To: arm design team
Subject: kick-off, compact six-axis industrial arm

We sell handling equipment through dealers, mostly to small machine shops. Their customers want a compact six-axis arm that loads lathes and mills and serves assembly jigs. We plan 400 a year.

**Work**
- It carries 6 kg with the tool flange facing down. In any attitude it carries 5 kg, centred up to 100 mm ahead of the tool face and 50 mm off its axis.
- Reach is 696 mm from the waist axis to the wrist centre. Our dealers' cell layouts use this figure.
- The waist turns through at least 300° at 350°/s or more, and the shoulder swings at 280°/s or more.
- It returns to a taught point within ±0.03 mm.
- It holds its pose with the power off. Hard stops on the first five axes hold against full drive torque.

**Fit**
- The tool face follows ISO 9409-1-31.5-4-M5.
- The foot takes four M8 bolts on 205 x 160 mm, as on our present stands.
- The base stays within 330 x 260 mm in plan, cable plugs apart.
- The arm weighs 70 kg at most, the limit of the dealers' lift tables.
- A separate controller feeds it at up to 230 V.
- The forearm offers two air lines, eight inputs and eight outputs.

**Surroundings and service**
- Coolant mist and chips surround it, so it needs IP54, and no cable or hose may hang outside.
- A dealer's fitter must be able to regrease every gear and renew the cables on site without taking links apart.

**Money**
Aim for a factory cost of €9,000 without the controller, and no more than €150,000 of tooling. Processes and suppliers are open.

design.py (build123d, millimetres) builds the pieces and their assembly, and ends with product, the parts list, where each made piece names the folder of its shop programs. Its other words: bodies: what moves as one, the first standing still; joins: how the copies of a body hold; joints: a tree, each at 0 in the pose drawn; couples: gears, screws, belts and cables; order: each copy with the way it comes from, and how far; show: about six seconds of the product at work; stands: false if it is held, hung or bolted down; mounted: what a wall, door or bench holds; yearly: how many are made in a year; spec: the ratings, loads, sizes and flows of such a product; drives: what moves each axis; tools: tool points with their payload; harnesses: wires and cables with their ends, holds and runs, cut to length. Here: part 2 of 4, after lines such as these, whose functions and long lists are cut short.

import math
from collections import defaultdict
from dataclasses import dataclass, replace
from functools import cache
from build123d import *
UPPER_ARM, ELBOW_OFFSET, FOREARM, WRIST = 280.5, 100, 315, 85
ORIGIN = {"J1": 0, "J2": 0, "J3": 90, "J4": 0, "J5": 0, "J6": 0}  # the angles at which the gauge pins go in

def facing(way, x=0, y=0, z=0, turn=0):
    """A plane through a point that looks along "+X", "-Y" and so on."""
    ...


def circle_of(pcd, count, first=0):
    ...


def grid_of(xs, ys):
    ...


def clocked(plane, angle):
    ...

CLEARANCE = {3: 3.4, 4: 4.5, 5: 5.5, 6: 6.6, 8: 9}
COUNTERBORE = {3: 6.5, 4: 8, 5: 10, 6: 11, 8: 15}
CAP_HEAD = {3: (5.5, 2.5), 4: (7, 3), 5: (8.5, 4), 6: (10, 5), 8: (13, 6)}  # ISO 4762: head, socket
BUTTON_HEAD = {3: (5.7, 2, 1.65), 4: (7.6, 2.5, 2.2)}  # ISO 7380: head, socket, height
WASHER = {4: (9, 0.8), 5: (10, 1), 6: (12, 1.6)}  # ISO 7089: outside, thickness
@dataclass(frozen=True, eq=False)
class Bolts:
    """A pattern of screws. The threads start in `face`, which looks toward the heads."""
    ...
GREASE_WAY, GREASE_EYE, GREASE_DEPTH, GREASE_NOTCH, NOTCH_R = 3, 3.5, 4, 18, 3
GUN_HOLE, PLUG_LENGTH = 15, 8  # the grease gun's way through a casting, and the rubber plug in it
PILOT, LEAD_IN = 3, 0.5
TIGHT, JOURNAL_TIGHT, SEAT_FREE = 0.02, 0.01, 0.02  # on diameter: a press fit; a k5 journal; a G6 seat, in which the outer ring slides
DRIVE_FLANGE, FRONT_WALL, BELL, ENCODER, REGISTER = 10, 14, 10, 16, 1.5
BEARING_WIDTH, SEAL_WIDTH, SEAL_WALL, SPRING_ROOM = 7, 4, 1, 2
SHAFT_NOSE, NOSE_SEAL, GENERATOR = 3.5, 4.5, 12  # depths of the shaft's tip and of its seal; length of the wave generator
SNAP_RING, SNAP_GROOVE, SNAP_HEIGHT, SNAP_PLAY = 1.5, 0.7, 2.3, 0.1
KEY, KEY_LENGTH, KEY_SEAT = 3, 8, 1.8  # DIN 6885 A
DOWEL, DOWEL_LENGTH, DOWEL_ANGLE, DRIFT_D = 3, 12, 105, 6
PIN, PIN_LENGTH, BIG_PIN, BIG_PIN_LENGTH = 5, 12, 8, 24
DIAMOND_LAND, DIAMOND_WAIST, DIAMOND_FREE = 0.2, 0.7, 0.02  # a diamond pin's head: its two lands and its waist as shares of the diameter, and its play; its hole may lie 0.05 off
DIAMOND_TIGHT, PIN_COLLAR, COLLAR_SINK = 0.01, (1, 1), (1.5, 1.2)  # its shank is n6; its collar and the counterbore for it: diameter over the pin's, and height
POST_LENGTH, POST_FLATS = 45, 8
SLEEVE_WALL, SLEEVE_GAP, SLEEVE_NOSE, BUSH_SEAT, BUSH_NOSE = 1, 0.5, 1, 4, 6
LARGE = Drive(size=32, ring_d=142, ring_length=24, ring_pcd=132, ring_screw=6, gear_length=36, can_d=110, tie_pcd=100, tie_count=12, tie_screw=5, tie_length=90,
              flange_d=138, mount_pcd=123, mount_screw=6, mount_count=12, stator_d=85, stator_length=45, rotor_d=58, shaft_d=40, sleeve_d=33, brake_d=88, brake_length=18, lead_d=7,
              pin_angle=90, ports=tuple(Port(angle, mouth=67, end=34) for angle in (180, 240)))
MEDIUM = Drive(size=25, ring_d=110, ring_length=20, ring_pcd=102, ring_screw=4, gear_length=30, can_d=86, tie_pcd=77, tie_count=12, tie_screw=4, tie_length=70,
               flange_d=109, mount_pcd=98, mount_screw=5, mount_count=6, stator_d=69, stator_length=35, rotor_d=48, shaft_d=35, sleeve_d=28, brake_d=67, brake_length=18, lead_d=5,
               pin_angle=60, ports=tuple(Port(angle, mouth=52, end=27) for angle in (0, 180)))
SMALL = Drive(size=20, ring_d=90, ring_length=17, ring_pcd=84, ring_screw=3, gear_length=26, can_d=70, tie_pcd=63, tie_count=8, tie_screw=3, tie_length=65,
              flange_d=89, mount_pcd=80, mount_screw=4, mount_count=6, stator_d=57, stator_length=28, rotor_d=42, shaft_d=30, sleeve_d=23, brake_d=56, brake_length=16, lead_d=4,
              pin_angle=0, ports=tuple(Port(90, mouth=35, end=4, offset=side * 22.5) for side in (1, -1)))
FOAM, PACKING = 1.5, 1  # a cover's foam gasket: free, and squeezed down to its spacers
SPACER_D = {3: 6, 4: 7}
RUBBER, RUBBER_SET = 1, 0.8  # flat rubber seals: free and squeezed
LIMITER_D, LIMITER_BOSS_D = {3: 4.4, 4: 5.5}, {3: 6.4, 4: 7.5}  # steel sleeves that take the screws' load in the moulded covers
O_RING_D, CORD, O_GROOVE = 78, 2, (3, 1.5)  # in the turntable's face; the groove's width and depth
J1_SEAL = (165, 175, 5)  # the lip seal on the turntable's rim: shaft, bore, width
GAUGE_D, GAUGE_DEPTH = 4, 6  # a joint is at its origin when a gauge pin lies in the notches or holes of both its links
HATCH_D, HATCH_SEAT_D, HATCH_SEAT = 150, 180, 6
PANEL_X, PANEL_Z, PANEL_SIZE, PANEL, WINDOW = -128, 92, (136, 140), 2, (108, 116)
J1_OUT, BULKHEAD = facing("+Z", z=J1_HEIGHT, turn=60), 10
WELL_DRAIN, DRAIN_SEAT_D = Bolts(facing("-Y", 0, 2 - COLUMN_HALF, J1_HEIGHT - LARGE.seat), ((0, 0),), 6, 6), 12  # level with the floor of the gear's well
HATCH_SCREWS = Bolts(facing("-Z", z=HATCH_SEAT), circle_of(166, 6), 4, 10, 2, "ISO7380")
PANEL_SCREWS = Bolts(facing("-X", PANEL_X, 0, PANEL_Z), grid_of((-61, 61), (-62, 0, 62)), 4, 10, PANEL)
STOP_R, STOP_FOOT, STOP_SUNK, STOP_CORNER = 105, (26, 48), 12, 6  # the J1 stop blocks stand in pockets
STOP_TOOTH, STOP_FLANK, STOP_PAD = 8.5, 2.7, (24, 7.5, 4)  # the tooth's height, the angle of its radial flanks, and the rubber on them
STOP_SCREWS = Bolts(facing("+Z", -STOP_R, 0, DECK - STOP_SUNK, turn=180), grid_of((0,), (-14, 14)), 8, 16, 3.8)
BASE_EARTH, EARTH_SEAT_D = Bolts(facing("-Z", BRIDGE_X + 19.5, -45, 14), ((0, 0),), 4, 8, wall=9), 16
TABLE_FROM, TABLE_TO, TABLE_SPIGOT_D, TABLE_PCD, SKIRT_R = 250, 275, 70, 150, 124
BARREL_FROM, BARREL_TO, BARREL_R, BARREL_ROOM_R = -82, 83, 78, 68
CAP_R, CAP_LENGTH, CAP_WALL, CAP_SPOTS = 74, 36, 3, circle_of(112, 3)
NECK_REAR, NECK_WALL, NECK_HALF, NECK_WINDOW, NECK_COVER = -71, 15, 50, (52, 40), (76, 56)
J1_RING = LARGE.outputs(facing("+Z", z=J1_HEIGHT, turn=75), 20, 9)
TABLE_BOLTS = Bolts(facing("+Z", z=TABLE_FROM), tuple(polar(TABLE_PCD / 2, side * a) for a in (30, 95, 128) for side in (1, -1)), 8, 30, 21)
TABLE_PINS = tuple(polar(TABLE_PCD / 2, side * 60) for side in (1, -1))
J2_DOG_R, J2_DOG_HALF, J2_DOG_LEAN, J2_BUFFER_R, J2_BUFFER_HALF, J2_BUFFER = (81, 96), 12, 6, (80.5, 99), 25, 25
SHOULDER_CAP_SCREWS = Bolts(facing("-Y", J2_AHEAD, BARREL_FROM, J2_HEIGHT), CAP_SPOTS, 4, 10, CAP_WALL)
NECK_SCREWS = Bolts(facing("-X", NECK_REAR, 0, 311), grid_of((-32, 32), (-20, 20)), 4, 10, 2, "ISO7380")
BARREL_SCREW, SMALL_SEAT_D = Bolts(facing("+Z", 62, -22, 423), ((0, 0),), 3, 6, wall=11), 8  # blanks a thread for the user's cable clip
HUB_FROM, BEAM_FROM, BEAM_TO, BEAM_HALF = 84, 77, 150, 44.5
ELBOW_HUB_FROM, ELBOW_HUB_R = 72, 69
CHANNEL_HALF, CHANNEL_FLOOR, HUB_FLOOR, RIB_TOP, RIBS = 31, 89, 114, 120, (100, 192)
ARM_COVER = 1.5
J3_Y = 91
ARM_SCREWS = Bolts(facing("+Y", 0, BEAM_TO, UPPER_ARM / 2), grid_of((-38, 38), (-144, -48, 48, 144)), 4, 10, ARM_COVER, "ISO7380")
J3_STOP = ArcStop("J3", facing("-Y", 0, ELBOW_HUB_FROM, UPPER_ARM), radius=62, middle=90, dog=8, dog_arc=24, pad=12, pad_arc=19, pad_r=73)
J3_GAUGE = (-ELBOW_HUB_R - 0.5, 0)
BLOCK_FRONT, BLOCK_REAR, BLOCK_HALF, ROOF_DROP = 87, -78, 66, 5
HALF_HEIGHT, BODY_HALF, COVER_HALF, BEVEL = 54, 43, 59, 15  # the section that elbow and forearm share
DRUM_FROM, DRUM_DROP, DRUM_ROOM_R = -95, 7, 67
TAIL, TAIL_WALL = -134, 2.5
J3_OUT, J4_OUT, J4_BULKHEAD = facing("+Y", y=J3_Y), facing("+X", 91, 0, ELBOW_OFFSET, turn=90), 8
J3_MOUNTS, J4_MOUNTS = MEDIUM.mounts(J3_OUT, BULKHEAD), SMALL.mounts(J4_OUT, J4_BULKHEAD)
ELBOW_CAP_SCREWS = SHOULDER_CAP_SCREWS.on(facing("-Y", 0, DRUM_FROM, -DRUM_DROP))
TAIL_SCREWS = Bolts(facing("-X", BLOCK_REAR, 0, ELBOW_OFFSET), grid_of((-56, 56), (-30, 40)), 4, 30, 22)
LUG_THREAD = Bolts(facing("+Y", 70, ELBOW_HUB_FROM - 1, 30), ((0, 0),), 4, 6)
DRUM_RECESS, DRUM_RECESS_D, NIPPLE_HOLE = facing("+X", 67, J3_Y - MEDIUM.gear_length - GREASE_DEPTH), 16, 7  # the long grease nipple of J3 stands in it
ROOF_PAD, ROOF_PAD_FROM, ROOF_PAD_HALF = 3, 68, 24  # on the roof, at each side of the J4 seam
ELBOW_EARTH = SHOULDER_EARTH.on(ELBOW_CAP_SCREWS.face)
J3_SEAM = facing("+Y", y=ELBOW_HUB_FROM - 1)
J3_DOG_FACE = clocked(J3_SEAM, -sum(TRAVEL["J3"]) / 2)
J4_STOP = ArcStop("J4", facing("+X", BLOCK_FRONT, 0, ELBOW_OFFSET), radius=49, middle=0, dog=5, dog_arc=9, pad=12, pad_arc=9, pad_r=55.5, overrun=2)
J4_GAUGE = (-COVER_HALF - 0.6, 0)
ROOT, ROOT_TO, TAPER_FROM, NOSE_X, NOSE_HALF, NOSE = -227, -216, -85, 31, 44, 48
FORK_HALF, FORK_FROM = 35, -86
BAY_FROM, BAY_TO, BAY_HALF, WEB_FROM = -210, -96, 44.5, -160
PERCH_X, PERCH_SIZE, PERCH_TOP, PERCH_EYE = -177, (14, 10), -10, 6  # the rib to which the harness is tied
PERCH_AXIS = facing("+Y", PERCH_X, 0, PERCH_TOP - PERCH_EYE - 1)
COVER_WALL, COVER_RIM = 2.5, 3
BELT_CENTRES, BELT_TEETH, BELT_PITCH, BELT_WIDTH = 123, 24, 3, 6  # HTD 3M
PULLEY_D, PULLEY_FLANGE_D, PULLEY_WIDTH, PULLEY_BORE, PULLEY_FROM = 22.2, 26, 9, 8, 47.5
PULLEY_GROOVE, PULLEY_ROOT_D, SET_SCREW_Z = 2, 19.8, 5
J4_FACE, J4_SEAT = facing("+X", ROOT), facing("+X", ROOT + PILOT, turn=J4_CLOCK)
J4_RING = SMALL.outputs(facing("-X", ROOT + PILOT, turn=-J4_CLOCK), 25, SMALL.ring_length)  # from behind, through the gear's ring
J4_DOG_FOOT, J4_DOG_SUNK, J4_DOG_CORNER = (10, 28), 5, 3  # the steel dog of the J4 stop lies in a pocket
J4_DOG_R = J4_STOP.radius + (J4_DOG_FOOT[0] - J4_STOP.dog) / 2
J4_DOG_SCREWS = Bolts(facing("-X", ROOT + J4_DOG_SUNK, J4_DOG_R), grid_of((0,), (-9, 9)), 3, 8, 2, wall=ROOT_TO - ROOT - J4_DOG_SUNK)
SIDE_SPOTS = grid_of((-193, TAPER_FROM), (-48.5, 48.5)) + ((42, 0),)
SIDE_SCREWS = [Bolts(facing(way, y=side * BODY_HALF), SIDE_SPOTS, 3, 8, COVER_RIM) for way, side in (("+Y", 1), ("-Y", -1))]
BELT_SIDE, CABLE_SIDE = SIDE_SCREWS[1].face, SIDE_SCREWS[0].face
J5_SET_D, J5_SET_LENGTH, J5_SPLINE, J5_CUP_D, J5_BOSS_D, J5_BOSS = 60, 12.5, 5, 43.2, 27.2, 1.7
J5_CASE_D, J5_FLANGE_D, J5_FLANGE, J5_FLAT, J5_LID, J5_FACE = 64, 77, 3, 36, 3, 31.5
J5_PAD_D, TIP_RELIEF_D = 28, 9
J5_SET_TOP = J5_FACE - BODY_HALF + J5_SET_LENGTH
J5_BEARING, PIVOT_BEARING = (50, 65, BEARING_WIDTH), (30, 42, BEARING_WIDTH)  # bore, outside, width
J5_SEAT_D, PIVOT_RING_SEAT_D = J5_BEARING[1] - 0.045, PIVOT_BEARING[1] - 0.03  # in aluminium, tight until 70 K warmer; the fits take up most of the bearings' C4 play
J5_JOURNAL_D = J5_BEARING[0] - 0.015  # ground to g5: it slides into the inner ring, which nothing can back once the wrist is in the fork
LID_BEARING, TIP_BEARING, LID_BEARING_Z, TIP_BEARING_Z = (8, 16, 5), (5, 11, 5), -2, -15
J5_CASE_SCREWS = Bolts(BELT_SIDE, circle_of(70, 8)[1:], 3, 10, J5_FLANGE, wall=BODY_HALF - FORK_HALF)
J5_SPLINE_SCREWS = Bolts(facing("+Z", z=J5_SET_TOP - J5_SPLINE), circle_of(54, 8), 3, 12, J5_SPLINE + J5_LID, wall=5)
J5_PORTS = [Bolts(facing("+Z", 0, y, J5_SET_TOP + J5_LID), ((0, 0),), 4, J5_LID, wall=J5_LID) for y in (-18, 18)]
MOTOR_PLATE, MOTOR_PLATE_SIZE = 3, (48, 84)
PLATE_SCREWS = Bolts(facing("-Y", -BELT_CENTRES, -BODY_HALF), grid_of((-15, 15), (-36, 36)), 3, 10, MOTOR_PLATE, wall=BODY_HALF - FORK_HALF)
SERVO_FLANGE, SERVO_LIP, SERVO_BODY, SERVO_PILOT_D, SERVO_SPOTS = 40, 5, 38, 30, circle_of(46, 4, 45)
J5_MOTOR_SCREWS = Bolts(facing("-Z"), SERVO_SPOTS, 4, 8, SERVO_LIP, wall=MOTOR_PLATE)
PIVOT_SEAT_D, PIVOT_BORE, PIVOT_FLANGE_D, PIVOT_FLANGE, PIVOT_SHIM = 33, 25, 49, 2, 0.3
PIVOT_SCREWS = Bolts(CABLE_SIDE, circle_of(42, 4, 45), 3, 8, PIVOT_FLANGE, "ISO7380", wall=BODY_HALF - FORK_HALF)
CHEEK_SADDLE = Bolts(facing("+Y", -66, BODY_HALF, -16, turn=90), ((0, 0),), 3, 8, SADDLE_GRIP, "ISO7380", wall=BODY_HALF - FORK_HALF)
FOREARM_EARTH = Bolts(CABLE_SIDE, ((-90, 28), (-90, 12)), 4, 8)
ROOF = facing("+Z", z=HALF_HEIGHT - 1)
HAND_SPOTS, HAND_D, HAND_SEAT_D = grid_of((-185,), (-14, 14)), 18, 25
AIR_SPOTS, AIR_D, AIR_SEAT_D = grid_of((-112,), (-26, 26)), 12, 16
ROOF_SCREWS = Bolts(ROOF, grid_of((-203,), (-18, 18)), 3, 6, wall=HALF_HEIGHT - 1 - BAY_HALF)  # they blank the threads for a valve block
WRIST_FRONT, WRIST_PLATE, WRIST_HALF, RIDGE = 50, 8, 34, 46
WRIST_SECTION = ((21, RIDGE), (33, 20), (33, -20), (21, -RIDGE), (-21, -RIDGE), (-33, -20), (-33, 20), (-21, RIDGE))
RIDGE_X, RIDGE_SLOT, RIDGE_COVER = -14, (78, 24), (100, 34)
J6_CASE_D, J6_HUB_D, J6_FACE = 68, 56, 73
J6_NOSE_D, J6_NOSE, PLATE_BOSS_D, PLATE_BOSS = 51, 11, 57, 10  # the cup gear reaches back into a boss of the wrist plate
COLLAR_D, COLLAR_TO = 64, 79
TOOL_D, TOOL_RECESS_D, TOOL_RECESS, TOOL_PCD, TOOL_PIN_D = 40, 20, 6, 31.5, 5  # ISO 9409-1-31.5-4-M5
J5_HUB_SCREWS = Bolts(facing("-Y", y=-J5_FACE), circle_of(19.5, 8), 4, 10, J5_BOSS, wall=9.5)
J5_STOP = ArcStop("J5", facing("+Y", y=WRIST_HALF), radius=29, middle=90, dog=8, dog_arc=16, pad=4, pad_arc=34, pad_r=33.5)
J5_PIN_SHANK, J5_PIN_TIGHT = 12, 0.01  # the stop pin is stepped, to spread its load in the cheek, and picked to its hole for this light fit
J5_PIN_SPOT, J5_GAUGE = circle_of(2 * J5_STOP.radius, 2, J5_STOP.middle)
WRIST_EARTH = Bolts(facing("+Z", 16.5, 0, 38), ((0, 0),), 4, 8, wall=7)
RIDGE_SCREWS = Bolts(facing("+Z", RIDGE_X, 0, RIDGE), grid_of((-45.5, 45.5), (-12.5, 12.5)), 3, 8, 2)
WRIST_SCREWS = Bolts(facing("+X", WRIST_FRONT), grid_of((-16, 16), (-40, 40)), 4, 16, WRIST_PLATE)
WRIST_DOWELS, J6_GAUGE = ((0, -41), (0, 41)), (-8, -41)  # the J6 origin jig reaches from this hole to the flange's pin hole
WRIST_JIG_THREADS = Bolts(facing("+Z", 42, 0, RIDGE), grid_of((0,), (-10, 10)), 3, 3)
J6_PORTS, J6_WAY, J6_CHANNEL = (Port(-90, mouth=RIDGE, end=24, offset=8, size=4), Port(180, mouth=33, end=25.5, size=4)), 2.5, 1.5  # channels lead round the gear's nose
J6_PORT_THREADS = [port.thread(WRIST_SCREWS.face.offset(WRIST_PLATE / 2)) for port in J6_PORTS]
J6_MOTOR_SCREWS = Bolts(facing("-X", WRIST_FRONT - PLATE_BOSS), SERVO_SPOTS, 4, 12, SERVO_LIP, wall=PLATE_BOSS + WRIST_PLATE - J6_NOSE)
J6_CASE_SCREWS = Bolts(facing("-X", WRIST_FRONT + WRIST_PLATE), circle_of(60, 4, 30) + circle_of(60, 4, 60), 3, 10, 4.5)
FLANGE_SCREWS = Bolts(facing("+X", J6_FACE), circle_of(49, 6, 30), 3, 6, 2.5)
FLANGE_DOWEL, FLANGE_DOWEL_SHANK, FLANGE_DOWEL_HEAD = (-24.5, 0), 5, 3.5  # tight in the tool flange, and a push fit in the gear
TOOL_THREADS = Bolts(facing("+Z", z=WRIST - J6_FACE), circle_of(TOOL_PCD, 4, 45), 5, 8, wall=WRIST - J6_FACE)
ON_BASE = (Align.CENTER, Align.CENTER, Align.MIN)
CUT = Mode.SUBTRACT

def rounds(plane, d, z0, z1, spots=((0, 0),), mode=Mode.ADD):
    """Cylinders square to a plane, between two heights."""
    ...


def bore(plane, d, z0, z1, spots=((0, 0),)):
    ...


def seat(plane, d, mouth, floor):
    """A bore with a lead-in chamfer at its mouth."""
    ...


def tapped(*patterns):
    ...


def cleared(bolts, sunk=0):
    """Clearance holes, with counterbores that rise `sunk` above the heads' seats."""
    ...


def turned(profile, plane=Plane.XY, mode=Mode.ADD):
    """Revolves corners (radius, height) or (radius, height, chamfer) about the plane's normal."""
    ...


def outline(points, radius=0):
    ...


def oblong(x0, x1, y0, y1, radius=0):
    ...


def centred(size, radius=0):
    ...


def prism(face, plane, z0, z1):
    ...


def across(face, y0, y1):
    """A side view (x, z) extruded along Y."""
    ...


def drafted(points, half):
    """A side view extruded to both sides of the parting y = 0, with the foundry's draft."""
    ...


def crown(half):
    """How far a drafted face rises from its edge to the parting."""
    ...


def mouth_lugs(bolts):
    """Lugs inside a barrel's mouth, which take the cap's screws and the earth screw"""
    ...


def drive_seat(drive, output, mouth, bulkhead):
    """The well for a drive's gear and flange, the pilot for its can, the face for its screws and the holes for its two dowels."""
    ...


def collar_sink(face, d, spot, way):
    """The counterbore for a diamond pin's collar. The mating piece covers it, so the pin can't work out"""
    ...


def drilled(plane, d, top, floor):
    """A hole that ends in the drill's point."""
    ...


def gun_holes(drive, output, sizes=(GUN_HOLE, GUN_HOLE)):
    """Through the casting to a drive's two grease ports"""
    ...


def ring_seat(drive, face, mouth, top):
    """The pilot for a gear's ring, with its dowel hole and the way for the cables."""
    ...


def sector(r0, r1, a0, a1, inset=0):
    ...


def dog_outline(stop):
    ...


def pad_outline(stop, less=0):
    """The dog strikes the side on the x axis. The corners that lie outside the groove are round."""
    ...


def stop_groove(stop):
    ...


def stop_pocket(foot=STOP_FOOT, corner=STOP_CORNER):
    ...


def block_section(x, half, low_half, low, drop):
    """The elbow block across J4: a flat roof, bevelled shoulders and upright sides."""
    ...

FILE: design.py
@cache
def elbow_skin():
    seam = ELBOW_HUB_FROM - 1
    with BuildPart() as skin:
        loft([block_section(BLOCK_REAR, BLOCK_HALF, 60, 48, ROOF_DROP), block_section(0, BLOCK_HALF, 60, 48, ROOF_DROP / 2),
              block_section(BLOCK_FRONT, COVER_HALF, BODY_HALF, HALF_HEIGHT - BEVEL, 0)], ruled=True)
        turned([(0, DRUM_FROM), (CAP_R, DRUM_FROM), (CAP_R + crown(-DRUM_FROM), 0), (CAP_R + 0.8, 50), (60, 62), (0, 62)], facing("+Y", z=-DRUM_DROP))
        turned([(0, 40), (ELBOW_HUB_R + 0.6, 40), (ELBOW_HUB_R, seam), (0, seam)], facing("+Y"))
        add(drafted([(-77, 60), (-77, 44), (-68, 10), (68, 10), (72, 60)], 48))
        top = ELBOW_OFFSET + HALF_HEIGHT + ROOF_PAD
        pad = drafted([(ROOF_PAD_FROM, top - 10), (BLOCK_FRONT + 5, top - 10), (BLOCK_FRONT + 5, top), (ROOF_PAD_FROM, top)], ROOF_PAD_HALF)
        add(pad.split(Plane.YZ.offset(BLOCK_FRONT), Keep.BOTTOM))
        # lug for the origin jig
        lug = [(40, 58), (78, 58), (74, -4), (58, -32), (40, -32)]
        add(Solid.make_loft([Plane.XZ.offset(-y).location * outline(lug).outer_wire().offset_2d(more, kind=Kind.INTERSECTION) for y, more in ((-1, 1.4), (seam, 0.05))]))
    return skin.part


def block_room_section():
    side = [(37, 42), (49, 30), (49, -30), (36, -46)]
    return outline([*side, *((-y, z) for y, z in side[::-1])], 6)


@cache
def elbow_room():
    with BuildPart() as room:
        rounds(facing("+Y", z=-DRUM_DROP), 2 * DRUM_ROOM_R, DRUM_FROM, J3_Y - MEDIUM.seat - BULKHEAD)
        add(mouth_lugs(ELBOW_CAP_SCREWS), mode=CUT)
        add(prism(block_room_section(), facing("+X", z=ELBOW_OFFSET), BLOCK_REAR, J4_MOUNTS.face.origin.X - J4_BULKHEAD))
        add(across(outline([(-60, 0), (-70, 62), (40, 62), (40, 0)], 4), -39, 39))
    return room.part


def make_elbow():
    with BuildPart() as elbow:
        add(elbow_skin())
        add(elbow_room(), mode=CUT)
        drive_seat(MEDIUM, J3_OUT, ELBOW_HUB_FROM - 1 - J3_Y, BULKHEAD)
        drive_seat(SMALL, J4_OUT, BLOCK_FRONT - J4_OUT.origin.X, J4_BULKHEAD)
        gun_holes(MEDIUM, J3_OUT, (NIPPLE_HOLE, GUN_HOLE))
        gun_holes(SMALL, J4_OUT)
        add(prism(dog_outline(J3_STOP), J3_DOG_FACE, 0, J3_STOP.dog_height))
        stop_groove(J4_STOP)
        for face, spot in ((clocked(J3_SEAM, 90 - ORIGIN["J3"]), J3_GAUGE), (J4_STOP.face, J4_GAUGE)):
            bore(face, GAUGE_D, 0, -GAUGE_DEPTH, [spot])
        bore(DRUM_RECESS, DRUM_RECESS_D, 0, 12)
        tapped(ELBOW_CAP_SCREWS, TAIL_SCREWS, LUG_THREAD, ELBOW_EARTH)
    return elbow.part


def forearm_side(rear, inset=0):
    """The forearm from the side: parallel, then tapering to a bowed nose."""
    with BuildSketch() as view:
        with BuildLine():
            x, z, high = NOSE_X - inset / 2, NOSE_HALF - inset, HALF_HEIGHT - inset
            Polyline((x, z), (TAPER_FROM, high), (rear, high), (rear, -high), (TAPER_FROM, -high), (x, -z))
            ThreePointArc((x, -z), (NOSE - inset, 0), (x, z))
        make_face()
    return view.face()


def root_section():
    side = [(BODY_HALF, HALF_HEIGHT), (BODY_HALF + COVER_RIM, HALF_HEIGHT - 0.2), (COVER_HALF - 0.4, HALF_HEIGHT - BEVEL)]
    side += [(COVER_HALF + 0.4, 0), *((y, -z) for y, z in side[::-1])]
    return outline([*side, *((-y, z) for y, z in side[::-1])])


@cache
def forearm_room():
    """The motor bay, open to both sides but for the web that carries the J5 motor"""
    with BuildPart() as room:
        add(across(oblong(BAY_FROM, BAY_TO, -BAY_HALF, BAY_HALF, 5), -FORK_HALF, COVER_HALF + 1))
        add(across(oblong(BAY_FROM, WEB_FROM, -BAY_HALF, BAY_HALF, 5), -COVER_HALF - 1, 0))
        add(across(oblong(-BELT_CENTRES - 25, -BELT_CENTRES + 23, -30, 23, 3), -COVER_HALF - 1, 0))
        add(prism(centred(PERCH_SIZE, 3), facing("+Z", PERCH_X), -HALF_HEIGHT, PERCH_TOP), mode=CUT)
    return room.part


@cache
def forearm_skin():
    with BuildPart() as skin:
        add(across(forearm_side(ROOT_TO), -BODY_HALF, BODY_HALF))
        add(prism(root_section(), Plane.YZ, ROOT, ROOT_TO))
        add(Solid.make_loft([Pos(0, 0, HALF_HEIGHT + z) * oblong(ROOT, ROOT_TO - 1 - z, z - ROOF_PAD_HALF, ROOF_PAD_HALF - z).outer_wire() for z in (0, ROOF_PAD / 2)]))
    return skin.part


def make_forearm():
    with BuildPart() as forearm:
        add(forearm_skin())
        add(forearm_room(), mode=CUT)
        add(prism(oblong(FORK_FROM, 80, -FORK_HALF, FORK_HALF, 9), Plane.XY, -60, 60), mode=CUT)
        ring_seat(SMALL, J4_SEAT, -PILOT, BAY_FROM - ROOT)
        add(prism(stop_pocket(J4_DOG_FOOT, J4_DOG_CORNER), J4_DOG_SCREWS.face, 0, J4_DOG_SUNK), mode=CUT)
        bore(J4_FACE, GAUGE_D, 0, GAUGE_DEPTH, [J4_GAUGE])
        bore(PERCH_AXIS, PERCH_EYE, -10, 10)
        for d, spot in ((J5_PIN_SHANK, J5_PIN_SPOT), (GAUGE_D, J5_GAUGE)):
            bore(CABLE_SIDE, d, 0, -10, [spot])
        seat(BELT_SIDE, J5_CASE_D, 0, -10)
        seat(CABLE_SIDE, PIVOT_SEAT_D, 0, -10)
        for spots, d, seat_d in ((HAND_SPOTS, HAND_D, HAND_SEAT_D), (AIR_SPOTS, AIR_D, AIR_SEAT_D)):
            bore(ROOF, seat_d, 0, 2, spots)
            bore(ROOF, d + 0.5, 0, -10, spots)
        bore(ROOF, SMALL_SEAT_D, 0, 2, ROOF_SCREWS.spots)
        tapped(*SIDE_SCREWS, J5_CASE_SCREWS, PLATE_SCREWS, PIVOT_SCREWS, CHEEK_SADDLE, J4_RING, FOREARM_EARTH, J4_DOG_SCREWS, ROOF_SCREWS)
    return forearm.part


@cache
def wrist_skin():
    with BuildPart() as skin:
        add(prism(outline(WRIST_SECTION), Plane.YZ, -90, WRIST_FRONT))
        add(drafted([(60, 60), (-58, 60), (-77, 28), (-82, 0), (-75, -28), (-50, -39), (25, -RIDGE + 0.2), (60, -RIDGE + 0.2)], 40), mode=Mode.INTERSECT)
        turned([(0, -WRIST_HALF), (36, -WRIST_HALF), (38, 0), (36, WRIST_HALF), (0, WRIST_HALF)], facing("+Y"))
    return skin.part


def wrist_room_section():
    return outline([(-22, -30), (20, -30), (27, -16), (27, 18), (18, 36), (-16, 36), (-22, 22)], 4)


@cache
def wrist_room():
    with BuildPart() as room:
        add(prism(wrist_room_section(), Plane.YZ, -75, WRIST_FRONT))
        add(across(outline([(60, 45), (-56, 45), (-68, 24), (-73, 0), (-67, -22), (-40, -34), (60, -34)]), -40, 40), mode=Mode.INTERSECT)
        add(prism(centred(RIDGE_SLOT, 6), RIDGE_SCREWS.face, -15, 0))
        add(prism(oblong(-5.5, 14, -25, 25), WRIST_EARTH.face, -WRIST_EARTH.wall, 2), mode=CUT)
        rounds(facing("+Y"), PIVOT_BEARING[1] + 6, WRIST_HALF - BEARING_WIDTH - 2.5, WRIST_HALF, mode=CUT)  # the bearing's shoulder
    return room.part


def gear_side_profile():
    """The room for the J5 bearing, round a pad that carries the flexspline and the input shaft's tip"""
    r, floor, pad = J5_SEAT_D / 2, WRIST_HALF - BEARING_WIDTH, J5_PAD_D / 2
    tip, tip_floor = (TIP_BEARING[1] + SEAT_FREE) / 2, BODY_HALF + TIP_BEARING_Z
    return [(0, WRIST_HALF), (r + LEAD_IN, WRIST_HALF), (r, WRIST_HALF - LEAD_IN), (r, floor), (r - 2, floor), (r - 2, floor - 0.5), (pad, floor - 0.5), (pad, J5_FACE),
            (tip, J5_FACE), (tip, tip_floor), (TIP_RELIEF_D / 2, tip_floor), (TIP_RELIEF_D / 2, tip_floor - 1), (0, tip_floor - 1)]


def make_wrist_housing():
    with BuildPart() as wrist:
        add(wrist_skin())
        add(wrist_room(), mode=CUT)
        # both outer rings are pressed down to a shoulder
        floor = WRIST_HALF - BEARING_WIDTH
        seat(facing("+Y"), PIVOT_RING_SEAT_D, WRIST_HALF, floor)
        bore(facing("+Y"), PIVOT_BEARING[1] - 4, floor, 20)
        turned(gear_side_profile(), facing("-Y"), CUT)
        stop_groove(J5_STOP)
        bore(J5_STOP.face, GAUGE_D, 0, -GAUGE_DEPTH, [J5_GAUGE])
        seat(WRIST_SCREWS.face, PLATE_BOSS_D + 1, 0, -PLATE_BOSS - 0.5)
        bore(WRIST_EARTH.face, EARTH_SEAT_D, 0, 3)
        tapped(RIDGE_SCREWS, WRIST_SCREWS, J5_HUB_SCREWS, WRIST_EARTH, WRIST_JIG_THREADS)
        bore(WRIST_SCREWS.face, DOWEL, 0, -DOWEL_LENGTH / 2 - 1, WRIST_DOWELS)
        collar_sink(WRIST_SCREWS.face, DOWEL, WRIST_DOWELS[1], -1)
    return wrist.part


# ---------------------------------------------------------------- moulded covers
CORNER_R, NOTCH_RIM_R, NOTCH_FLOOR_R = 1.5, 1.25, 0.8  # in the corners between walls


def wells(places, d, height, mode):
    """Drafted wells for screw heads, or the bosses round them."""
    with Locations(*places):
        Cone(d / 2, d / 2 + height * math.tan(math.radians(1.5)), height, align=ON_BASE, mode=mode)


def collars(bolts):
    """Under a moulded cover's bosses: they pass through the gasket and bear on the casting"""
    return [Pos(x, y, -PACKING) * Solid.make_cylinder(LIMITER_BOSS_D[bolts.size] / 2, PACKING) for x, y in bolts.spots]


def limiter_holes(bolts):
    """The lowest 4 mm grip the limiter; a deeper hole is drafted above them."""
    r, rest = (LIMITER_D[bolts.size] - 0.05) / 2, bolts.grip + PACKING - 4
    hole = Solid.make_cylinder(r, 4)
    if rest:
        hole += Pos(0, 0, 4) * Solid.make_cone(r, r + rest / 100, rest)
    return [Pos(x, y, -PACKING) * hole for x, y in bolts.spots]


def cap_form(wall):
    """The outside of a barrel's cap, or with a wall the room inside it."""
    with BuildPart() as form:
        Cone(CAP_R - wall, CAP_R - wall - (CAP_LENGTH - wall) / 12, CAP_LENGTH - wall, align=ON_BASE)
        fillet(form.edges().sort_by(Axis.Z)[-1], 7 - wall)
        wells([Pos(x, y, CAP_WALL - wall) for x, y in CAP_SPOTS], 9 + 1.5 * wall, CAP_LENGTH, CUT)
    return form.part


def make_motor_cap():
    with BuildPart() as cap:
        add(cap_form(0))
        add(cap_form(CAP_WALL), mode=CUT)
        add(collars(SHOULDER_CAP_SCREWS))
        add(limiter_holes(SHOULDER_CAP_SCREWS), mode=CUT)
    return cap.part

def tail_form(wall):
    """The faceted end of the elbow block, on its joint face; +y is down."""
    depth = BLOCK_REAR - TAIL
    facets = [((0, 0, depth), (0, 0, 1)), ((0, ROOF_DROP - HALF_HEIGHT, 0), (0, -1, 0.35)), ((0, -12, depth), (0, -1, 1.3)), ((0, HALF_HEIGHT, 0), (0, 1, 0.06))]
    for side in (1, -1):
        facets += [((side * BLOCK_HALF, 0, 0), (side, 0, 0.03)), ((side * BLOCK_HALF, -39, 3), (side, -0.06, 0.3)),
                   ((side * BLOCK_HALF, BEVEL - HALF_HEIGHT, 0), (side * 0.42, -1, 0.3)), ((side * BLOCK_HALF, 48, 0), (side * 0.9, 1, 0.12))]
    with BuildPart() as form:
        Box(200, 200, 100, align=ON_BASE)
        for point, normal in facets:
            split(bisect_by=Plane(point, z_dir=normal).offset(-wall), keep=Keep.BOTTOM)
        if wall:
            fillet([edge for edge in form.edges() if edge.center().Z > 0.1], CORNER_R)
        # each screw's notch opens toward its corner
        for x, y in TAIL_SCREWS.spots:
            out, down = math.copysign(1, x), math.copysign(1, y)
            notch = Solid.make_loft([Pos(0, 0, z) * oblong(x - out * r, x + out * 40, y - down * r, y + down * 40, r - 0.5).outer_wire()
                                     for z, r in ((TAIL_SCREWS.grip - wall, 4.5 + wall), (70, 6 + wall))], ruled=True)
            add(notch.fillet(NOTCH_FLOOR_R + wall, notch.edges().group_by(Axis.Z)[0]), mode=CUT)
            if wall:
                fillet(form.edges(Select.NEW), NOTCH_RIM_R)
                rib = [Pos(0, 0, z) * oblong(x, x + out * 40, y - half, y + half).outer_wire() for z, half in ((0, 0.9), (TAIL_SCREWS.grip, 1.2))]
                add(Solid.make_loft(rib), mode=CUT)
                wells([Pos(x, y)], 10, TAIL_SCREWS.grip, CUT)
    return form.part


def make_elbow_cover():
    with BuildPart() as cover:
        add(tail_form(0))
        add(tail_form(TAIL_WALL), mode=CUT)
        add(collars(TAIL_SCREWS))
        add(limiter_holes(TAIL_SCREWS), mode=CUT)
    return cover.part


def side_form(wall):
    """A forearm cover on its joint face: a low rim, a bevel all round but at the rear, and a flat panel."""
    high, rear = COVER_HALF - BODY_HALF, ROOT_TO + 0.3
    levels = ((0, wall), (COVER_RIM - 0.4 * wall, wall + 0.1), (high - wall, BEVEL + 0.4 * wall))
    with BuildPart() as form:
        loft([Pos(0, 0, z) * forearm_side(rear + wall + z / 40, inset) for z, inset in levels], ruled=True)
        if wall:
            fillet([edge for edge in form.edges() if edge.center().Z > 0.1], COVER_WALL / 2)
        wells([Pos(x, y, 0 if wall else COVER_RIM) for x, y in SIDE_SPOTS], COUNTERBORE[3] + 1.4 * wall, high, CUT)
    return form.part


def make_forearm_cover():
    with BuildPart() as cover:
        add(side_form(0))
        add(side_form(COVER_WALL), mode=CUT)
        add(collars(SIDE_SCREWS[0]))
        add(limiter_holes(SIDE_SCREWS[0]), mode=CUT)
    return cover.part


# ---------------------------------------------------------------- turned pieces of the drives
SLIP, PLAY, SQUEEZE = 0.03, 0.12, 0.3  # on diameter: a turned pilot, a pilot in a casting, rubber in its seat


def revolved(profile):
    with BuildPart() as piece:
        turned(profile)
    return piece.part


def housing_profile(d):
    front, face, bearing = PILOT - d.gear_length, -d.gear_length, -d.gear_length - FRONT_WALL
    can, stator, shoulder = (d.can_d - PLAY) / 2, d.stator_d / 2, bearing + BEARING_WIDTH
    return [(d.shaft_d / 2 + 1, face), (d.can_d / 2, face), (d.can_d / 2, front, LEAD_IN), (d.flange_d / 2, front, LEAD_IN), (d.flange_d / 2, -d.seat, LEAD_IN),
            (can, -d.seat), (can, -d.can_end, LEAD_IN), (stator, -d.can_end, LEAD_IN), (stator, -d.stator_from), (stator - 2, -d.stator_from), (stator - 2, bearing),
            (d.seat_d / 2, bearing, LEAD_IN), (d.seat_d / 2, shoulder), (d.seal_d / 2, shoulder, LEAD_IN), (d.seal_d / 2, face - SEAL_WALL), (d.shaft_d / 2 + 1, face - SEAL_WALL)]


def make_motor_housing(d):
    with BuildPart() as housing:
        turned(housing_profile(d))
        cleared(d.ties)
        tapped(d.mounts(Plane.XY, BULKHEAD))
        bore(Plane.XY, PIN, -d.seat, PIN_LENGTH / 2 - d.seat, d.mount_pins)
        collar_sink(Plane.XY.offset(-d.seat), PIN, d.mount_pins[1], 1)
        for port, mouth in zip(d.ports, d.port_threads(Plane.XY)):
            notch = oblong(port.mouth, d.flange_d, port.offset - GREASE_NOTCH / 2, port.offset + GREASE_NOTCH / 2, NOTCH_R)
            add(prism(notch, clocked(Plane.XY, port.angle), -d.seat, 0), mode=CUT)
            tapped(mouth)
            drilled(mouth.face, GREASE_WAY, 0, port.end - port.mouth + 0.5)
            drilled(facing("+Z", *port.eye, -d.gear_length), GREASE_EYE, 0, -GREASE_DEPTH - 0.5)
    return housing.part


def bell_profile(d):
    nose, rim, spigot = PILOT - d.can_end, d.can_d / 2 - 0.1, (d.stator_d - SLIP) / 2
    floor, register = nose - BEARING_WIDTH - SPRING_ROOM, REGISTER - d.bell_end
    return [(d.seat_d / 2, nose, 0.3), (spigot, nose, 0.3), (spigot, -d.can_end), (rim, -d.can_end, LEAD_IN), (rim, -d.bell_end, LEAD_IN),
            (d.bearing_d / 2, -d.bell_end, 0.3), (d.bearing_d / 2, register), (d.seal_d / 2, register), (d.seal_d / 2, floor), (d.seat_d / 2, floor)]


def make_end_bell(d):
    with BuildPart() as bell:
        turned(bell_profile(d))
        cleared(d.ties)
        tapped(d.brake_screws)
        if d is not SMALL:
            tapped(d.post)
        bore(Plane.XY, d.lead_d, 0, -d.rear, [(0, d.lead_r)])
    return bell.part


def shaft_profile(d):
    """Two journals, and between them the rotor's land with a collar for it to stop on."""
    r, land, inside = d.journal_d / 2, d.shaft_d / 2 + 1.5, d.sleeve_d / 2 + SLEEVE_GAP
    front, collar, rear, end = -d.gear_length - FRONT_WALL, -d.stator_from, PILOT - d.can_end, -d.encoder_hub[1]
    return [(inside, -SHAFT_NOSE), (r, -SHAFT_NOSE, 1), (r, front), (land, front), (land, collar), (land + 1.5, collar, 0.3), (land + 1.5, collar - 3, 0.3), (land, collar - 3),
            (land, rear, LEAD_IN), (r, rear), (r, end, 1), (inside, end)]


def ring_grooves(d):
    """The depths between which each snap ring's groove lies."""
    return [(depth - SNAP_RING - SNAP_PLAY / 2, depth + SNAP_PLAY / 2) for depth in d.snap_rings]


def key_place(d, depth):
    return facing("+X", d.shaft_d / 2 - KEY_SEAT, 0, -depth, turn=90).location


def make_rotor_shaft(d):
    with BuildPart() as shaft:
        turned(shaft_profile(d))
        with BuildSketch(*(Plane(key_place(d, depth)) for depth in d.keys)):
            SlotOverall(KEY_LENGTH, KEY)
        extrude(amount=KEY, mode=CUT)
        for near, far in ring_grooves(d):
            turned(tube(d.shaft_d - 2 * SNAP_GROOVE, d.shaft_d + 1, -far, -near), mode=CUT)
    return shaft.part


def make_cable_sleeve(d):
    """It turns with the output, and keeps the cables off the fast shaft."""
    return revolved(tube(d.sleeve_d - 2 * SLEEVE_WALL, d.sleeve_d, -d.rear - SLEEVE_NOSE, 0))


def bush_profile(d):
    seat_r, run, way = (d.seal_d - 2 * SLIP) / 2, d.sleeve_d / 2 + 0.15, d.sleeve_d / 2 - SLEEVE_WALL
    front, step, end = BUSH_SEAT - d.rear, -d.rear - SLEEVE_NOSE - 0.5, -d.rear - BUSH_NOSE
    return [(run, front, LEAD_IN), (seat_r, front, LEAD_IN), (seat_r, -d.rear), (seat_r + 1, -d.rear), (seat_r + 1, end, 1), (way, end, 3), (way, step), (run, step)]


def make_sleeve_bush(d):
    """Carries the sleeve's rear end, and leads the cables into it."""
    return revolved(bush_profile(d))


def table_profile():
    """The J1 seal runs on its ground rim."""
    face, spigot, hole, rim = J1_OUT.origin.Z, (TABLE_SPIGOT_D - PLAY) / 2, LARGE.sleeve_d / 2 - 1, J1_SEAL[0] / 2
    return [(hole, TABLE_FROM + PILOT, 4), (spigot, TABLE_FROM + PILOT, LEAD_IN), (spigot, TABLE_FROM), (rim, TABLE_FROM, LEAD_IN), (rim, face - PILOT, 2),
            (LARGE.ring_d / 2, face - PILOT, LEAD_IN), (LARGE.ring_d / 2, face), (hole, face)]


def make_turntable():
    with BuildPart() as table:
        turned(table_profile())
        cleared(J1_RING, sunk=8)
        tapped(TABLE_BOLTS)
        bore(J1_RING.face, DOWEL, 0, 20, [LARGE.dowel])
        bore(TABLE_BOLTS.face, BIG_PIN, 0, -BIG_PIN_LENGTH / 2, TABLE_PINS)
        collar_sink(TABLE_BOLTS.face, BIG_PIN, TABLE_PINS[1], -1)
        turned(tube(O_RING_D, O_RING_D + 2 * O_GROOVE[0], -O_GROOVE[1], 0), TABLE_BOLTS.face, CUT)
    return table.part


# ---------------------------------------------------------------- small made pieces
def stop_tooth():
    ends = [(x, (STOP_R + x) * math.tan(math.radians(STOP_FLANK))) for x in (-STOP_FOOT[0] / 2, STOP_FOOT[0] / 2)]
    return outline([*ends, *((x, -y) for x, y in ends[::-1])])


def make_stop_block():
    """A foot that lies flush in its pocket, and a tooth with radial flanks."""
    with BuildPart() as block:
        with BuildSketch():
            RectangleRounded(*STOP_FOOT, STOP_CORNER)
        extrude(amount=STOP_SUNK)
        add(prism(stop_tooth(), Plane.XY, STOP_SUNK, STOP_SUNK + STOP_TOOTH))
        cleared(STOP_SCREWS.on(Plane.XY), sunk=STOP_SUNK - STOP_SCREWS.grip)
    return block.part


def make_j1_pad():
    with BuildPart() as pad:
        with BuildSketch():
            RectangleRounded(*STOP_PAD[:2], 1)
        extrude(amount=STOP_PAD[2])
    return pad.part


def make_j2_buffer():
    """Two thick pads and the strap between them. It is sprung over the dog, which holds it like a dovetail."""
    with BuildPart() as buffer:
        with BuildSketch() as plan:
            add(sector(*J2_BUFFER_R, -J2_BUFFER_HALF, J2_BUFFER_HALF))
            fillet(plan.vertices().sort_by_distance((0, 0, 0))[2:], 4)
            add(sector(BARREL_R, J2_DOG_R[1], -J2_DOG_HALF, J2_DOG_HALF), mode=CUT)
        extrude(amount=J2_BUFFER)
    return buffer.part


def make_stop_pad(stop):
    with BuildPart() as pad:
        with BuildSketch():
            add(pad_outline(stop, less=0.1))
        extrude(amount=stop.pad)
    return pad.part


def j4_tooth():
    ends = [(r - J4_DOG_R, r * math.tan(math.radians(J4_STOP.dog_arc / 2))) for r in (J4_STOP.radius - J4_STOP.dog / 2, J4_STOP.radius + J4_STOP.dog / 2)]
    return outline([*ends, *((x, -y) for x, y in ends[::-1])])


def make_j4_dog():
    """A foot that lies flush in the forearm's root, and a tooth with radial flanks"""
    with BuildPart() as dog:
        with BuildSketch():
            RectangleRounded(*J4_DOG_FOOT, J4_DOG_CORNER)
        extrude(amount=J4_DOG_SUNK)
        add(prism(j4_tooth(), Plane.XY, J4_DOG_SUNK, J4_DOG_SUNK + J4_STOP.dog_height))
        cleared(J4_DOG_SCREWS.on(Plane.XY), sunk=J4_DOG_SUNK - J4_DOG_SCREWS.grip)
    return dog.part


def j5_pin_profile():
    shank, nose, step, tip = (J5_PIN_SHANK + J5_PIN_TIGHT) / 2, J5_STOP.dog / 2, FORK_HALF - BODY_HALF, FORK_HALF - BODY_HALF - J5_STOP.dog_height
    return [(0, 0), (shank, 0, 0.3), (shank, step, LEAD_IN), (nose, step), (nose, tip, 0.3), (0, tip)]


def make_j5_pin():
    """Flush with the cheek's outer face, where the pivot's flange laps over it"""
    return revolved(j5_pin_profile())


def j5_housing_profile():
    pilot, spline, journal, inside = (J5_CASE_D - SLIP) / 2, J5_SET_D / 2, J5_JOURNAL_D / 2, J5_CUP_D / 2 + 0.9
    floor, step = J5_SET_TOP - J5_SPLINE, WRIST_HALF - BODY_HALF
    return [(spline, J5_FLANGE, LEAD_IN), (J5_FLANGE_D / 2, J5_FLANGE, LEAD_IN), (J5_FLANGE_D / 2, 0), (pilot, 0), (pilot, step + 0.5, LEAD_IN), (journal + 1.8, step + 0.5),
            (journal + 1.8, step), (journal, step), (journal, step - BEARING_WIDTH, LEAD_IN), (inside, step - BEARING_WIDTH, 0.3), (inside, floor), (spline, floor)]


def make_j5_housing():
    """Holds the circular spline in the cheek; its journal carries the wrist"""
    with BuildPart() as housing:
        turned(j5_housing_profile())
        split(bisect_by=Plane.YZ.offset(J5_FLAT), keep=Keep.BOTTOM)  # clears the cover's front screw
        cleared(J5_CASE_SCREWS.on(Plane.XY))
        tapped(J5_SPLINE_SCREWS)
    return housing.part


def j5_lid_profile():
    rim, seat_r, top, floor = (J5_SET_D - SLIP) / 2, (LID_BEARING[1] + SEAT_FREE) / 2, J5_SET_TOP + J5_LID, LID_BEARING_Z + LID_BEARING[2] + 0.1
    return [(seat_r - 1, top, 0.2), (rim, top, 0.3), (rim, J5_SET_TOP, 0.3), (seat_r + 2, J5_SET_TOP), (seat_r + 2, LID_BEARING_Z, 0.3),
            (seat_r, LID_BEARING_Z, 0.3), (seat_r, floor), (seat_r - 1, floor)]


def make_j5_lid():
    """Closes the gear, and holds the bearing that takes the belt's pull"""
    with BuildPart() as lid:
        turned(j5_lid_profile())
        cleared(J5_SPLINE_SCREWS)
        tapped(*J5_PORTS)
    return lid.part


def pivot_profile():
    """On the cheek's outer face"""
    tip, step = WRIST_HALF - BEARING_WIDTH - BODY_HALF, WRIST_HALF + PIVOT_SHIM - BODY_HALF
    pilot, journal = (PIVOT_SEAT_D - SLIP) / 2, (PIVOT_BEARING[0] + JOURNAL_TIGHT) / 2
    return [(PIVOT_BORE / 2, PIVOT_FLANGE, 4), (PIVOT_FLANGE_D / 2, PIVOT_FLANGE, LEAD_IN), (PIVOT_FLANGE_D / 2, 0), (pilot, 0), (pilot, step, 0.3), (journal, step),
            (journal, tip, LEAD_IN), (PIVOT_BORE / 2, tip, 1.5)]


def make_wrist_pivot():
    with BuildPart() as pivot:
        turned(pivot_profile())
        cleared(PIVOT_SCREWS.on(Plane.XY))
    return pivot.part


def pulley_profile():
    return [(PULLEY_BORE / 2, PULLEY_WIDTH), (PULLEY_D / 2, PULLEY_WIDTH, 0.3), (PULLEY_D / 2, 1), (PULLEY_FLANGE_D / 2, 1), (PULLEY_FLANGE_D / 2, 0), (PULLEY_BORE / 2, 0)]


SET_SCREW = Bolts(facing("+X", PULLEY_D / 2, 0, SET_SCREW_Z), ((0, 0),), 3, 6, wall=PULLEY_D / 2 - 3)


def make_pulley():
    """HTD 3M, flanged on one side"""
    with BuildPart() as pulley:
        turned(pulley_profile())
        with BuildSketch(Plane.XY.offset(1)):
            with PolarLocations(PULLEY_ROOT_D / 2 + 2, BELT_TEETH):
                SlotOverall(4, PULLEY_GROOVE)
        extrude(amount=PULLEY_WIDTH, mode=CUT)
        tapped(SET_SCREW)
    return pulley.part


def wrist_plate_outline():
    with BuildSketch() as sketch:
        add(outline(WRIST_SECTION, 4))
    return sketch.face()


def j6_channel(port):
    """Its inner end, which lies under the wave generator, its middle and its outer end."""
    return [replace(port, end=port.end - back).eye for back in (8, 4, 0)]


def make_wrist_plate():
    """Carries the J6 gear in front and the J6 motor behind."""
    face = WRIST_SCREWS.face
    with BuildPart() as plate:
        add(prism(wrist_plate_outline(), face, 0, WRIST_PLATE))
        rounds(face, PLATE_BOSS_D, -PLATE_BOSS, 0)
        seat(face, J6_NOSE_D, WRIST_PLATE, WRIST_PLATE - J6_NOSE)
        seat(face, SERVO_PILOT_D, -PLATE_BOSS, 0)
        cleared(WRIST_SCREWS)
        tapped(J6_MOTOR_SCREWS)
        cleared(J6_CASE_SCREWS, sunk=PLATE_BOSS + 4)
        bore(face, DOWEL, 0, WRIST_PLATE, WRIST_DOWELS)
        bore(face, GAUGE_D, 0, WRIST_PLATE, [J6_GAUGE])
        for port, mouth in zip(J6_PORTS, J6_PORT_THREADS):
            tapped(mouth)
            bore(mouth.face, J6_WAY, 0, port.end - port.mouth)
            with BuildSketch(face.offset(WRIST_PLATE)):
                SlotCenterPoint(*j6_channel(port)[1:], GREASE_WAY)
            extrude(amount=-J6_NOSE - J6_CHANNEL, mode=CUT)
    return plate.part


def tool_flange_profile():
    face, collar = WRIST - J6_FACE, COLLAR_TO - J6_FACE
    return [(TOOL_RECESS_D / 2, face, LEAD_IN), (TOOL_D / 2, face, LEAD_IN), (TOOL_D / 2, collar), (COLLAR_D / 2, collar, 1), (COLLAR_D / 2, -2, 0.3), (J6_HUB_D / 2, -2, 0.3),
            (J6_HUB_D / 2, 0), (7, 0), (7, face - TOOL_RECESS), (TOOL_RECESS_D / 2, face - TOOL_RECESS)]


def make_tool_flange():
    with BuildPart() as flange:
        turned(tool_flange_profile())
        tapped(TOOL_THREADS)
        bore(TOOL_THREADS.face, TOOL_PIN_D, 0, J6_FACE - WRIST, [(0, TOOL_PCD / 2)])
        cleared(FLANGE_SCREWS.on(Plane.XY), sunk=4)
        bore(Plane.XY, DOWEL, 0, COLLAR_TO - J6_FACE, [FLANGE_DOWEL])
        collar_sink(Plane.XY, DOWEL, FLANGE_DOWEL, 1)
    return flange.part


# ---------------------------------------------------------------- sheet pieces
POWER_SPOT, SIGNAL_SPOT, SOCKET_HOLE = (-31, -32), (31, -32), 40  # on the panel, +y up
INLET_SPOTS, EARTH_SPOT, EARTH_WASHER, EARTH_RING, EARTH_NUT = ((0, -48), (0, -28)), (0, -8), 0.5, 0.8, 3.2
BOARD_SIZE, BOARD_Y, BOARD_SPOTS, BOARD_LIFT, BOARD = (100, 50), 30, grid_of((-45, 45), (-20, 20)), 10, 1.6
CELL_SPOTS, CELL_PEGS, CELL_TAGS = ((-41, 4.5), (3.5, 4.5)), (10.4, 27.4), (0, 37.8)
STUD_D, STUD_LENGTH, STANDOFF_D = 4, 15, 5.4  # self-clinching
SOCKET_FLANGE, SOCKET_SPOTS = 45, grid_of((-19, 19), (-19, 19))
SOCKET_SPACER_D, SOCKET_WASHER = 5, 0.4  # the flanges are clamped to the panel on metal spacers, with toothed washers under the screws
EARTH_STACK = EARTH_WASHER + 2 * EARTH_RING  # under the stud's first nut lie the rings of the two sockets' bonding leads


def shifted(spots, by):
    return tuple((x + by[0], y + by[1]) for x, y in spots)


def punched(d, spots):
    with Locations(*spots):
        Circle(d / 2, mode=CUT)


def make_arm_cover():
    with BuildPart() as cover:
        with BuildSketch():
            SlotCenterToCenter(UPPER_ARM, 2 * BEAM_HALF - 2, rotation=90)
            punched(CLEARANCE[4], ARM_SCREWS.spots)
        extrude(amount=ARM_COVER)
    return cover.part


def make_arm_gasket():
    with BuildPart() as gasket:
        with BuildSketch():
            SlotCenterToCenter(UPPER_ARM, 2 * BEAM_HALF - 2, rotation=90)
            SlotCenterToCenter(UPPER_ARM, 2 * CHANNEL_HALF, rotation=90, mode=CUT)
            punched(SPACER_D[4], ARM_SCREWS.spots)
        extrude(amount=FOAM)
    return gasket.part


def packing(outer, window, bolts, holes=SPACER_D):
    """A foam gasket with holes for the spacers or collars"""
    with BuildPart() as gasket:
        with BuildSketch():
            add(outer)
            add(window, mode=CUT)
            punched(holes[bolts.size], bolts.spots)
        extrude(amount=FOAM)
    return gasket.part


def disc(radius):
    return Face(Wire.make_circle(radius))


def make_cap_gasket():
    tabs = [Rot(0, 0, angle) * oblong(math.hypot(*CAP_SPOTS[0]) - 7, 80, -7, 7, 6) for angle in (0, 120, 240)]
    return packing(disc(CAP_R - 0.3), disc(BARREL_ROOM_R) - tabs, SHOULDER_CAP_SCREWS, LIMITER_BOSS_D)


def make_elbow_gasket():
    side = [(BODY_HALF, ROOF_DROP + 1 - HALF_HEIGHT), (BLOCK_HALF - 0.5, BEVEL - HALF_HEIGHT), (BLOCK_HALF - 0.5, 48), (60, HALF_HEIGHT - 1)]
    window = Rot(0, 0, 180) * block_room_section()
    return packing(outline([*side, *((-x, y) for x, y in side[::-1])]), window, TAIL_SCREWS, LIMITER_BOSS_D)


def make_forearm_gasket():
    lands = [Pos(x, y) * disc(5.5) for x, y in SIDE_SPOTS]
    return packing(forearm_side(ROOT_TO), forearm_side(ROOT_TO + 5, 5) - lands, SIDE_SCREWS[0], LIMITER_BOSS_D)


def make_wrist_gasket():
    return packing(centred(RIDGE_COVER, 4), centred(RIDGE_SLOT, 6), RIDGE_SCREWS)


def make_neck_gasket():
    return packing(centred(NECK_COVER, 4), centred(NECK_WINDOW, 6), NECK_SCREWS)


def make_panel_gasket():
    return packing(centred(PANEL_SIZE, 4), centred(WINDOW, 8), PANEL_SCREWS)


def make_bottom_gasket():
    return packing(disc(HATCH_SEAT_D / 2 - 1), disc(HATCH_D / 2 + 1), HATCH_SCREWS)


def make_socket_gasket():
    with BuildPart() as gasket:
        with BuildSketch():
            RectangleRounded(SOCKET_FLANGE + 1, SOCKET_FLANGE + 1, 3)
            Circle(SOCKET_HOLE / 2, mode=CUT)
            punched(SOCKET_SPACER_D, SOCKET_SPOTS)
        extrude(amount=RUBBER)
    return gasket.part


def make_wrist_cover():
    with BuildPart() as cover:
        with BuildSketch():
            RectangleRounded(*RIDGE_COVER, 4)
            punched(CLEARANCE[3], RIDGE_SCREWS.spots)
        extrude(amount=RIDGE_SCREWS.grip)
    return cover.part


def make_bottom_plate():
    with BuildPart() as plate:
        with BuildSketch():
            Circle(HATCH_SEAT_D / 2 - 1)
            punched(CLEARANCE[4], HATCH_SCREWS.spots)
        extrude(amount=HATCH_SCREWS.grip)
    return plate.part


def make_neck_cover():
    with BuildPart() as cover:
        with BuildSketch():
            RectangleRounded(*NECK_COVER, 4)
            punched(CLEARANCE[4], NECK_SCREWS.spots)
        extrude(amount=NECK_SCREWS.grip)
    return cover.part


def make_connector_panel(undersize=0):
    """The holes of the stud and the standoffs are cut small, and opened to size"""
    with BuildPart() as panel:
        with BuildSketch():
            RectangleRounded(*PANEL_SIZE, 4)
            punched(CLEARANCE[4], PANEL_SCREWS.spots)
            punched(STUD_D - undersize, [EARTH_SPOT])
            punched(STANDOFF_D - undersize, shifted(BOARD_SPOTS, (0, BOARD_Y)))
            punched(SOCKET_HOLE, (POWER_SPOT, SIGNAL_SPOT))
            punched(CLEARANCE[3], shifted(SOCKET_SPOTS, POWER_SPOT) + shifted(SOCKET_SPOTS, SIGNAL_SPOT))
            punched(12.5, INLET_SPOTS)
        extrude(amount=PANEL)
    return panel.part


def motor_plate_blank():
    with BuildPart() as plate:
        with BuildSketch():
            RectangleRounded(*MOTOR_PLATE_SIZE, 4)
            Circle(SERVO_PILOT_D / 2 + 0.15, mode=CUT)
            with Locations(*PLATE_SCREWS.spots):
                SlotCenterToCenter(3, CLEARANCE[3], mode=CUT)
        extrude(amount=MOTOR_PLATE)
    return plate.part


def make_motor_plate():
    """Its slots tension the J5 belt"""
    with BuildPart() as plate:
        add(motor_plate_blank())
        tapped(J5_MOTOR_SCREWS)
    return plate.part


def make_battery_board():
    """Gathers the six encoder lines and keeps their counts on two lithium cells"""
    with BuildPart() as board:
        with BuildSketch():
            Rectangle(*BOARD_SIZE)
            punched(3.2, BOARD_SPOTS)
            punched(3.2, [(x + peg, y) for x, y in CELL_SPOTS for peg in CELL_PEGS])
            punched(1.6, [(x + tag, y) for x, y in CELL_SPOTS for tag in CELL_TAGS])
        extrude(amount=BOARD)
    return board.part


# ---------------------------------------------------------------- bought parts
PLUG = {"Micro-Fit 2x3": (10.2, 7.2, 6), "Micro-Fit 2x9": (28.2, 7.2, 6), "Micro-Fit 2x10": (31.2, 7.2, 6), "DF11 2x3": (8.3, 5.3, 4.5), "DF11 2x6": (14.3, 5.3, 4.5), "DF11 2x12": (26.3, 5.3, 4.5), "DF11 2x8": (18.3, 5.3, 4.5)}
FLAT = 3.5  # from the axis of an 8 mm shaft to its flat
MOTOR_SOCKET, J6_CLIP = 8, -28
CELL_D, CELL_LENGTH, CELL_HEIGHT = 17, 33.5, 10  # IEC ER17330
SERVO_LENGTH, SERVO_SHAFT = {"J5": 90, "J6": 84}, {"J5": 13, "J6": 25}


def tube(inside, outside, z0, z1, edge=0.0):
    corners = [(inside / 2, z0), (outside / 2, z0), (outside / 2, z1), (inside / 2, z1)]
    return [(*c, edge) for c in corners] if edge else corners


def plug_pocket(kind, mouth):
    add(prism(centred(PLUG[kind]), mouth, -PLUG[kind][2], 0), mode=CUT)


def keyway(d, z0, z1):
    add(prism(oblong(0, d.shaft_d / 2 + KEY - KEY_SEAT + 0.2, -KEY / 2 - 0.02, KEY / 2 + 0.02), Plane.XY, z0, z1), mode=CUT)


def hexagon(across_flats, z0, z1, mode=Mode.ADD):
    add(prism(outline(circle_of(across_flats / math.cos(math.pi / 6), 6, 30)), Plane.XY, z0, z1), mode=mode)


def make_screw(standard, size, length):
    with BuildPart() as screw:
        shank = [(0, -length), (size / 2, -length, 0.12 * size), (size / 2, 0)]
        if standard == "ISO4762":
            (head, socket), high = CAP_HEAD[size], size
            turned([*shank, (head / 2, 0), (head / 2, high, size / 10), (0, high)])
        elif standard == "ISO7380":
            head, socket, high = BUTTON_HEAD[size]
            turned([*shank, (head / 2, 0), (head / 2, 0.15 * high), (0.4 * head, 0.62 * high), (0.22 * head, high), (0, high)])
        else:
            socket, high = size / 2, 0
            turned([*shank, (0, 0)])
        hexagon(socket, high - size * 0.45, high, CUT)
    return screw.part


def make_washer_screw(size, length):
    """Its washer lies under z = 0."""
    with BuildPart() as screw:
        add(make_screw("ISO4762", size, length))
        rounds(Plane.XY, WASHER[size][0], -WASHER[size][1], 0)
    return screw.part


def make_nipple(shank):
    """DIN 71412 A."""
    with BuildPart() as nipple:
        turned([(1, -5), (3, -5, LEAD_IN), (3, shank + 3), (2.2, shank + 3.5), (2.2, shank + 4.5), (3.25, shank + 5.5), (3.25, shank + 6.5), (2, shank + 8), (0, shank + 8), (0, shank + 6), (1, shank + 6)])
        hexagon(7, shank, shank + 3)
    return nipple.part


def make_flush_nipple():
    """DIN 3405 A, for a pointed nozzle."""
    with BuildPart() as nipple:
        hexagon(5, 0, 3)
        turned([(0.8, -3), (2, -3, 0.4), (2, 0), (0.8, 0)])
        turned([(0, 3), (1.8, 3), (0, 1.5)], mode=CUT)
    return nipple.part


def make_drain():
    """Water leaves by a cross hole in its head; spray finds no straight way in."""
    with BuildPart() as drain:
        hexagon(8, 0, 6)
        rounds(Plane.XY, WELL_DRAIN.size, -WELL_DRAIN.length, 0)
        bore(Plane.XY, 3.5, -WELL_DRAIN.length, 5)
        bore(facing("+Y", z=3.5), 2.5, -5, 5)
    return drain.part


def make_nut(size, across_flats, height):
    with BuildPart() as nut:
        hexagon(across_flats, 0, height)
        bore(Plane.XY, size, 0, height)
    return nut.part

def make_post():
    stud = LARGE.post
    with BuildPart() as post:
        hexagon(POST_FLATS, 0, POST_LENGTH)
        rounds(Plane.XY, stud.size, -stud.length, 0)
        bore(Plane.XY, stud.size, POST_LENGTH - 10, POST_LENGTH)
    return post.part


def make_dowel(d, length):
    return revolved([(0, 0), (d / 2, 0, d / 10), (d / 2, length, d / 10), (0, length)])


def make_diamond_pin(d, shank, head, collar):
    """Its shank is pressed in below z = 0. Its head bears only on two lands, which lie on the y axis"""
    land, tight, free, rim = DIAMOND_LAND * d / 2, (d + DIAMOND_TIGHT) / 2, (d - DIAMOND_FREE) / 2, (d + PIN_COLLAR[0]) / 2
    low, high = -COLLAR_SINK[1], PIN_COLLAR[1] - COLLAR_SINK[1]
    step = [(tight, low), (rim, low), (rim, high), (free, high)] if collar else [(tight, 0), (free, 0)]
    side = [(land, -d), (land, -d / 2), (DIAMOND_WAIST * d / 2, 0), (land, d / 2), (land, d)]
    with BuildPart() as pin:
        turned([(0, -shank), (tight, -shank, d / 10), *step, (free, head, d / 10), (0, head)])
        for way in (1, -1):
            add(prism(outline([(way * x, y) for x, y in (*side, (d, d), (d, -d))]), Plane.XY, high if collar else 0, head), mode=CUT)
    return pin.part


def make_stud():
    return revolved([(0, 0), (STUD_D / 2, 0), (STUD_D / 2, STUD_LENGTH, 0.45), (0, STUD_LENGTH)])


def make_standoff():
    top = PANEL + BOARD_LIFT
    return revolved([(0, 0), (STANDOFF_D / 2, 0), (STANDOFF_D / 2, top), (1.5, top), (1.5, top - 6), (0, top - 6)])
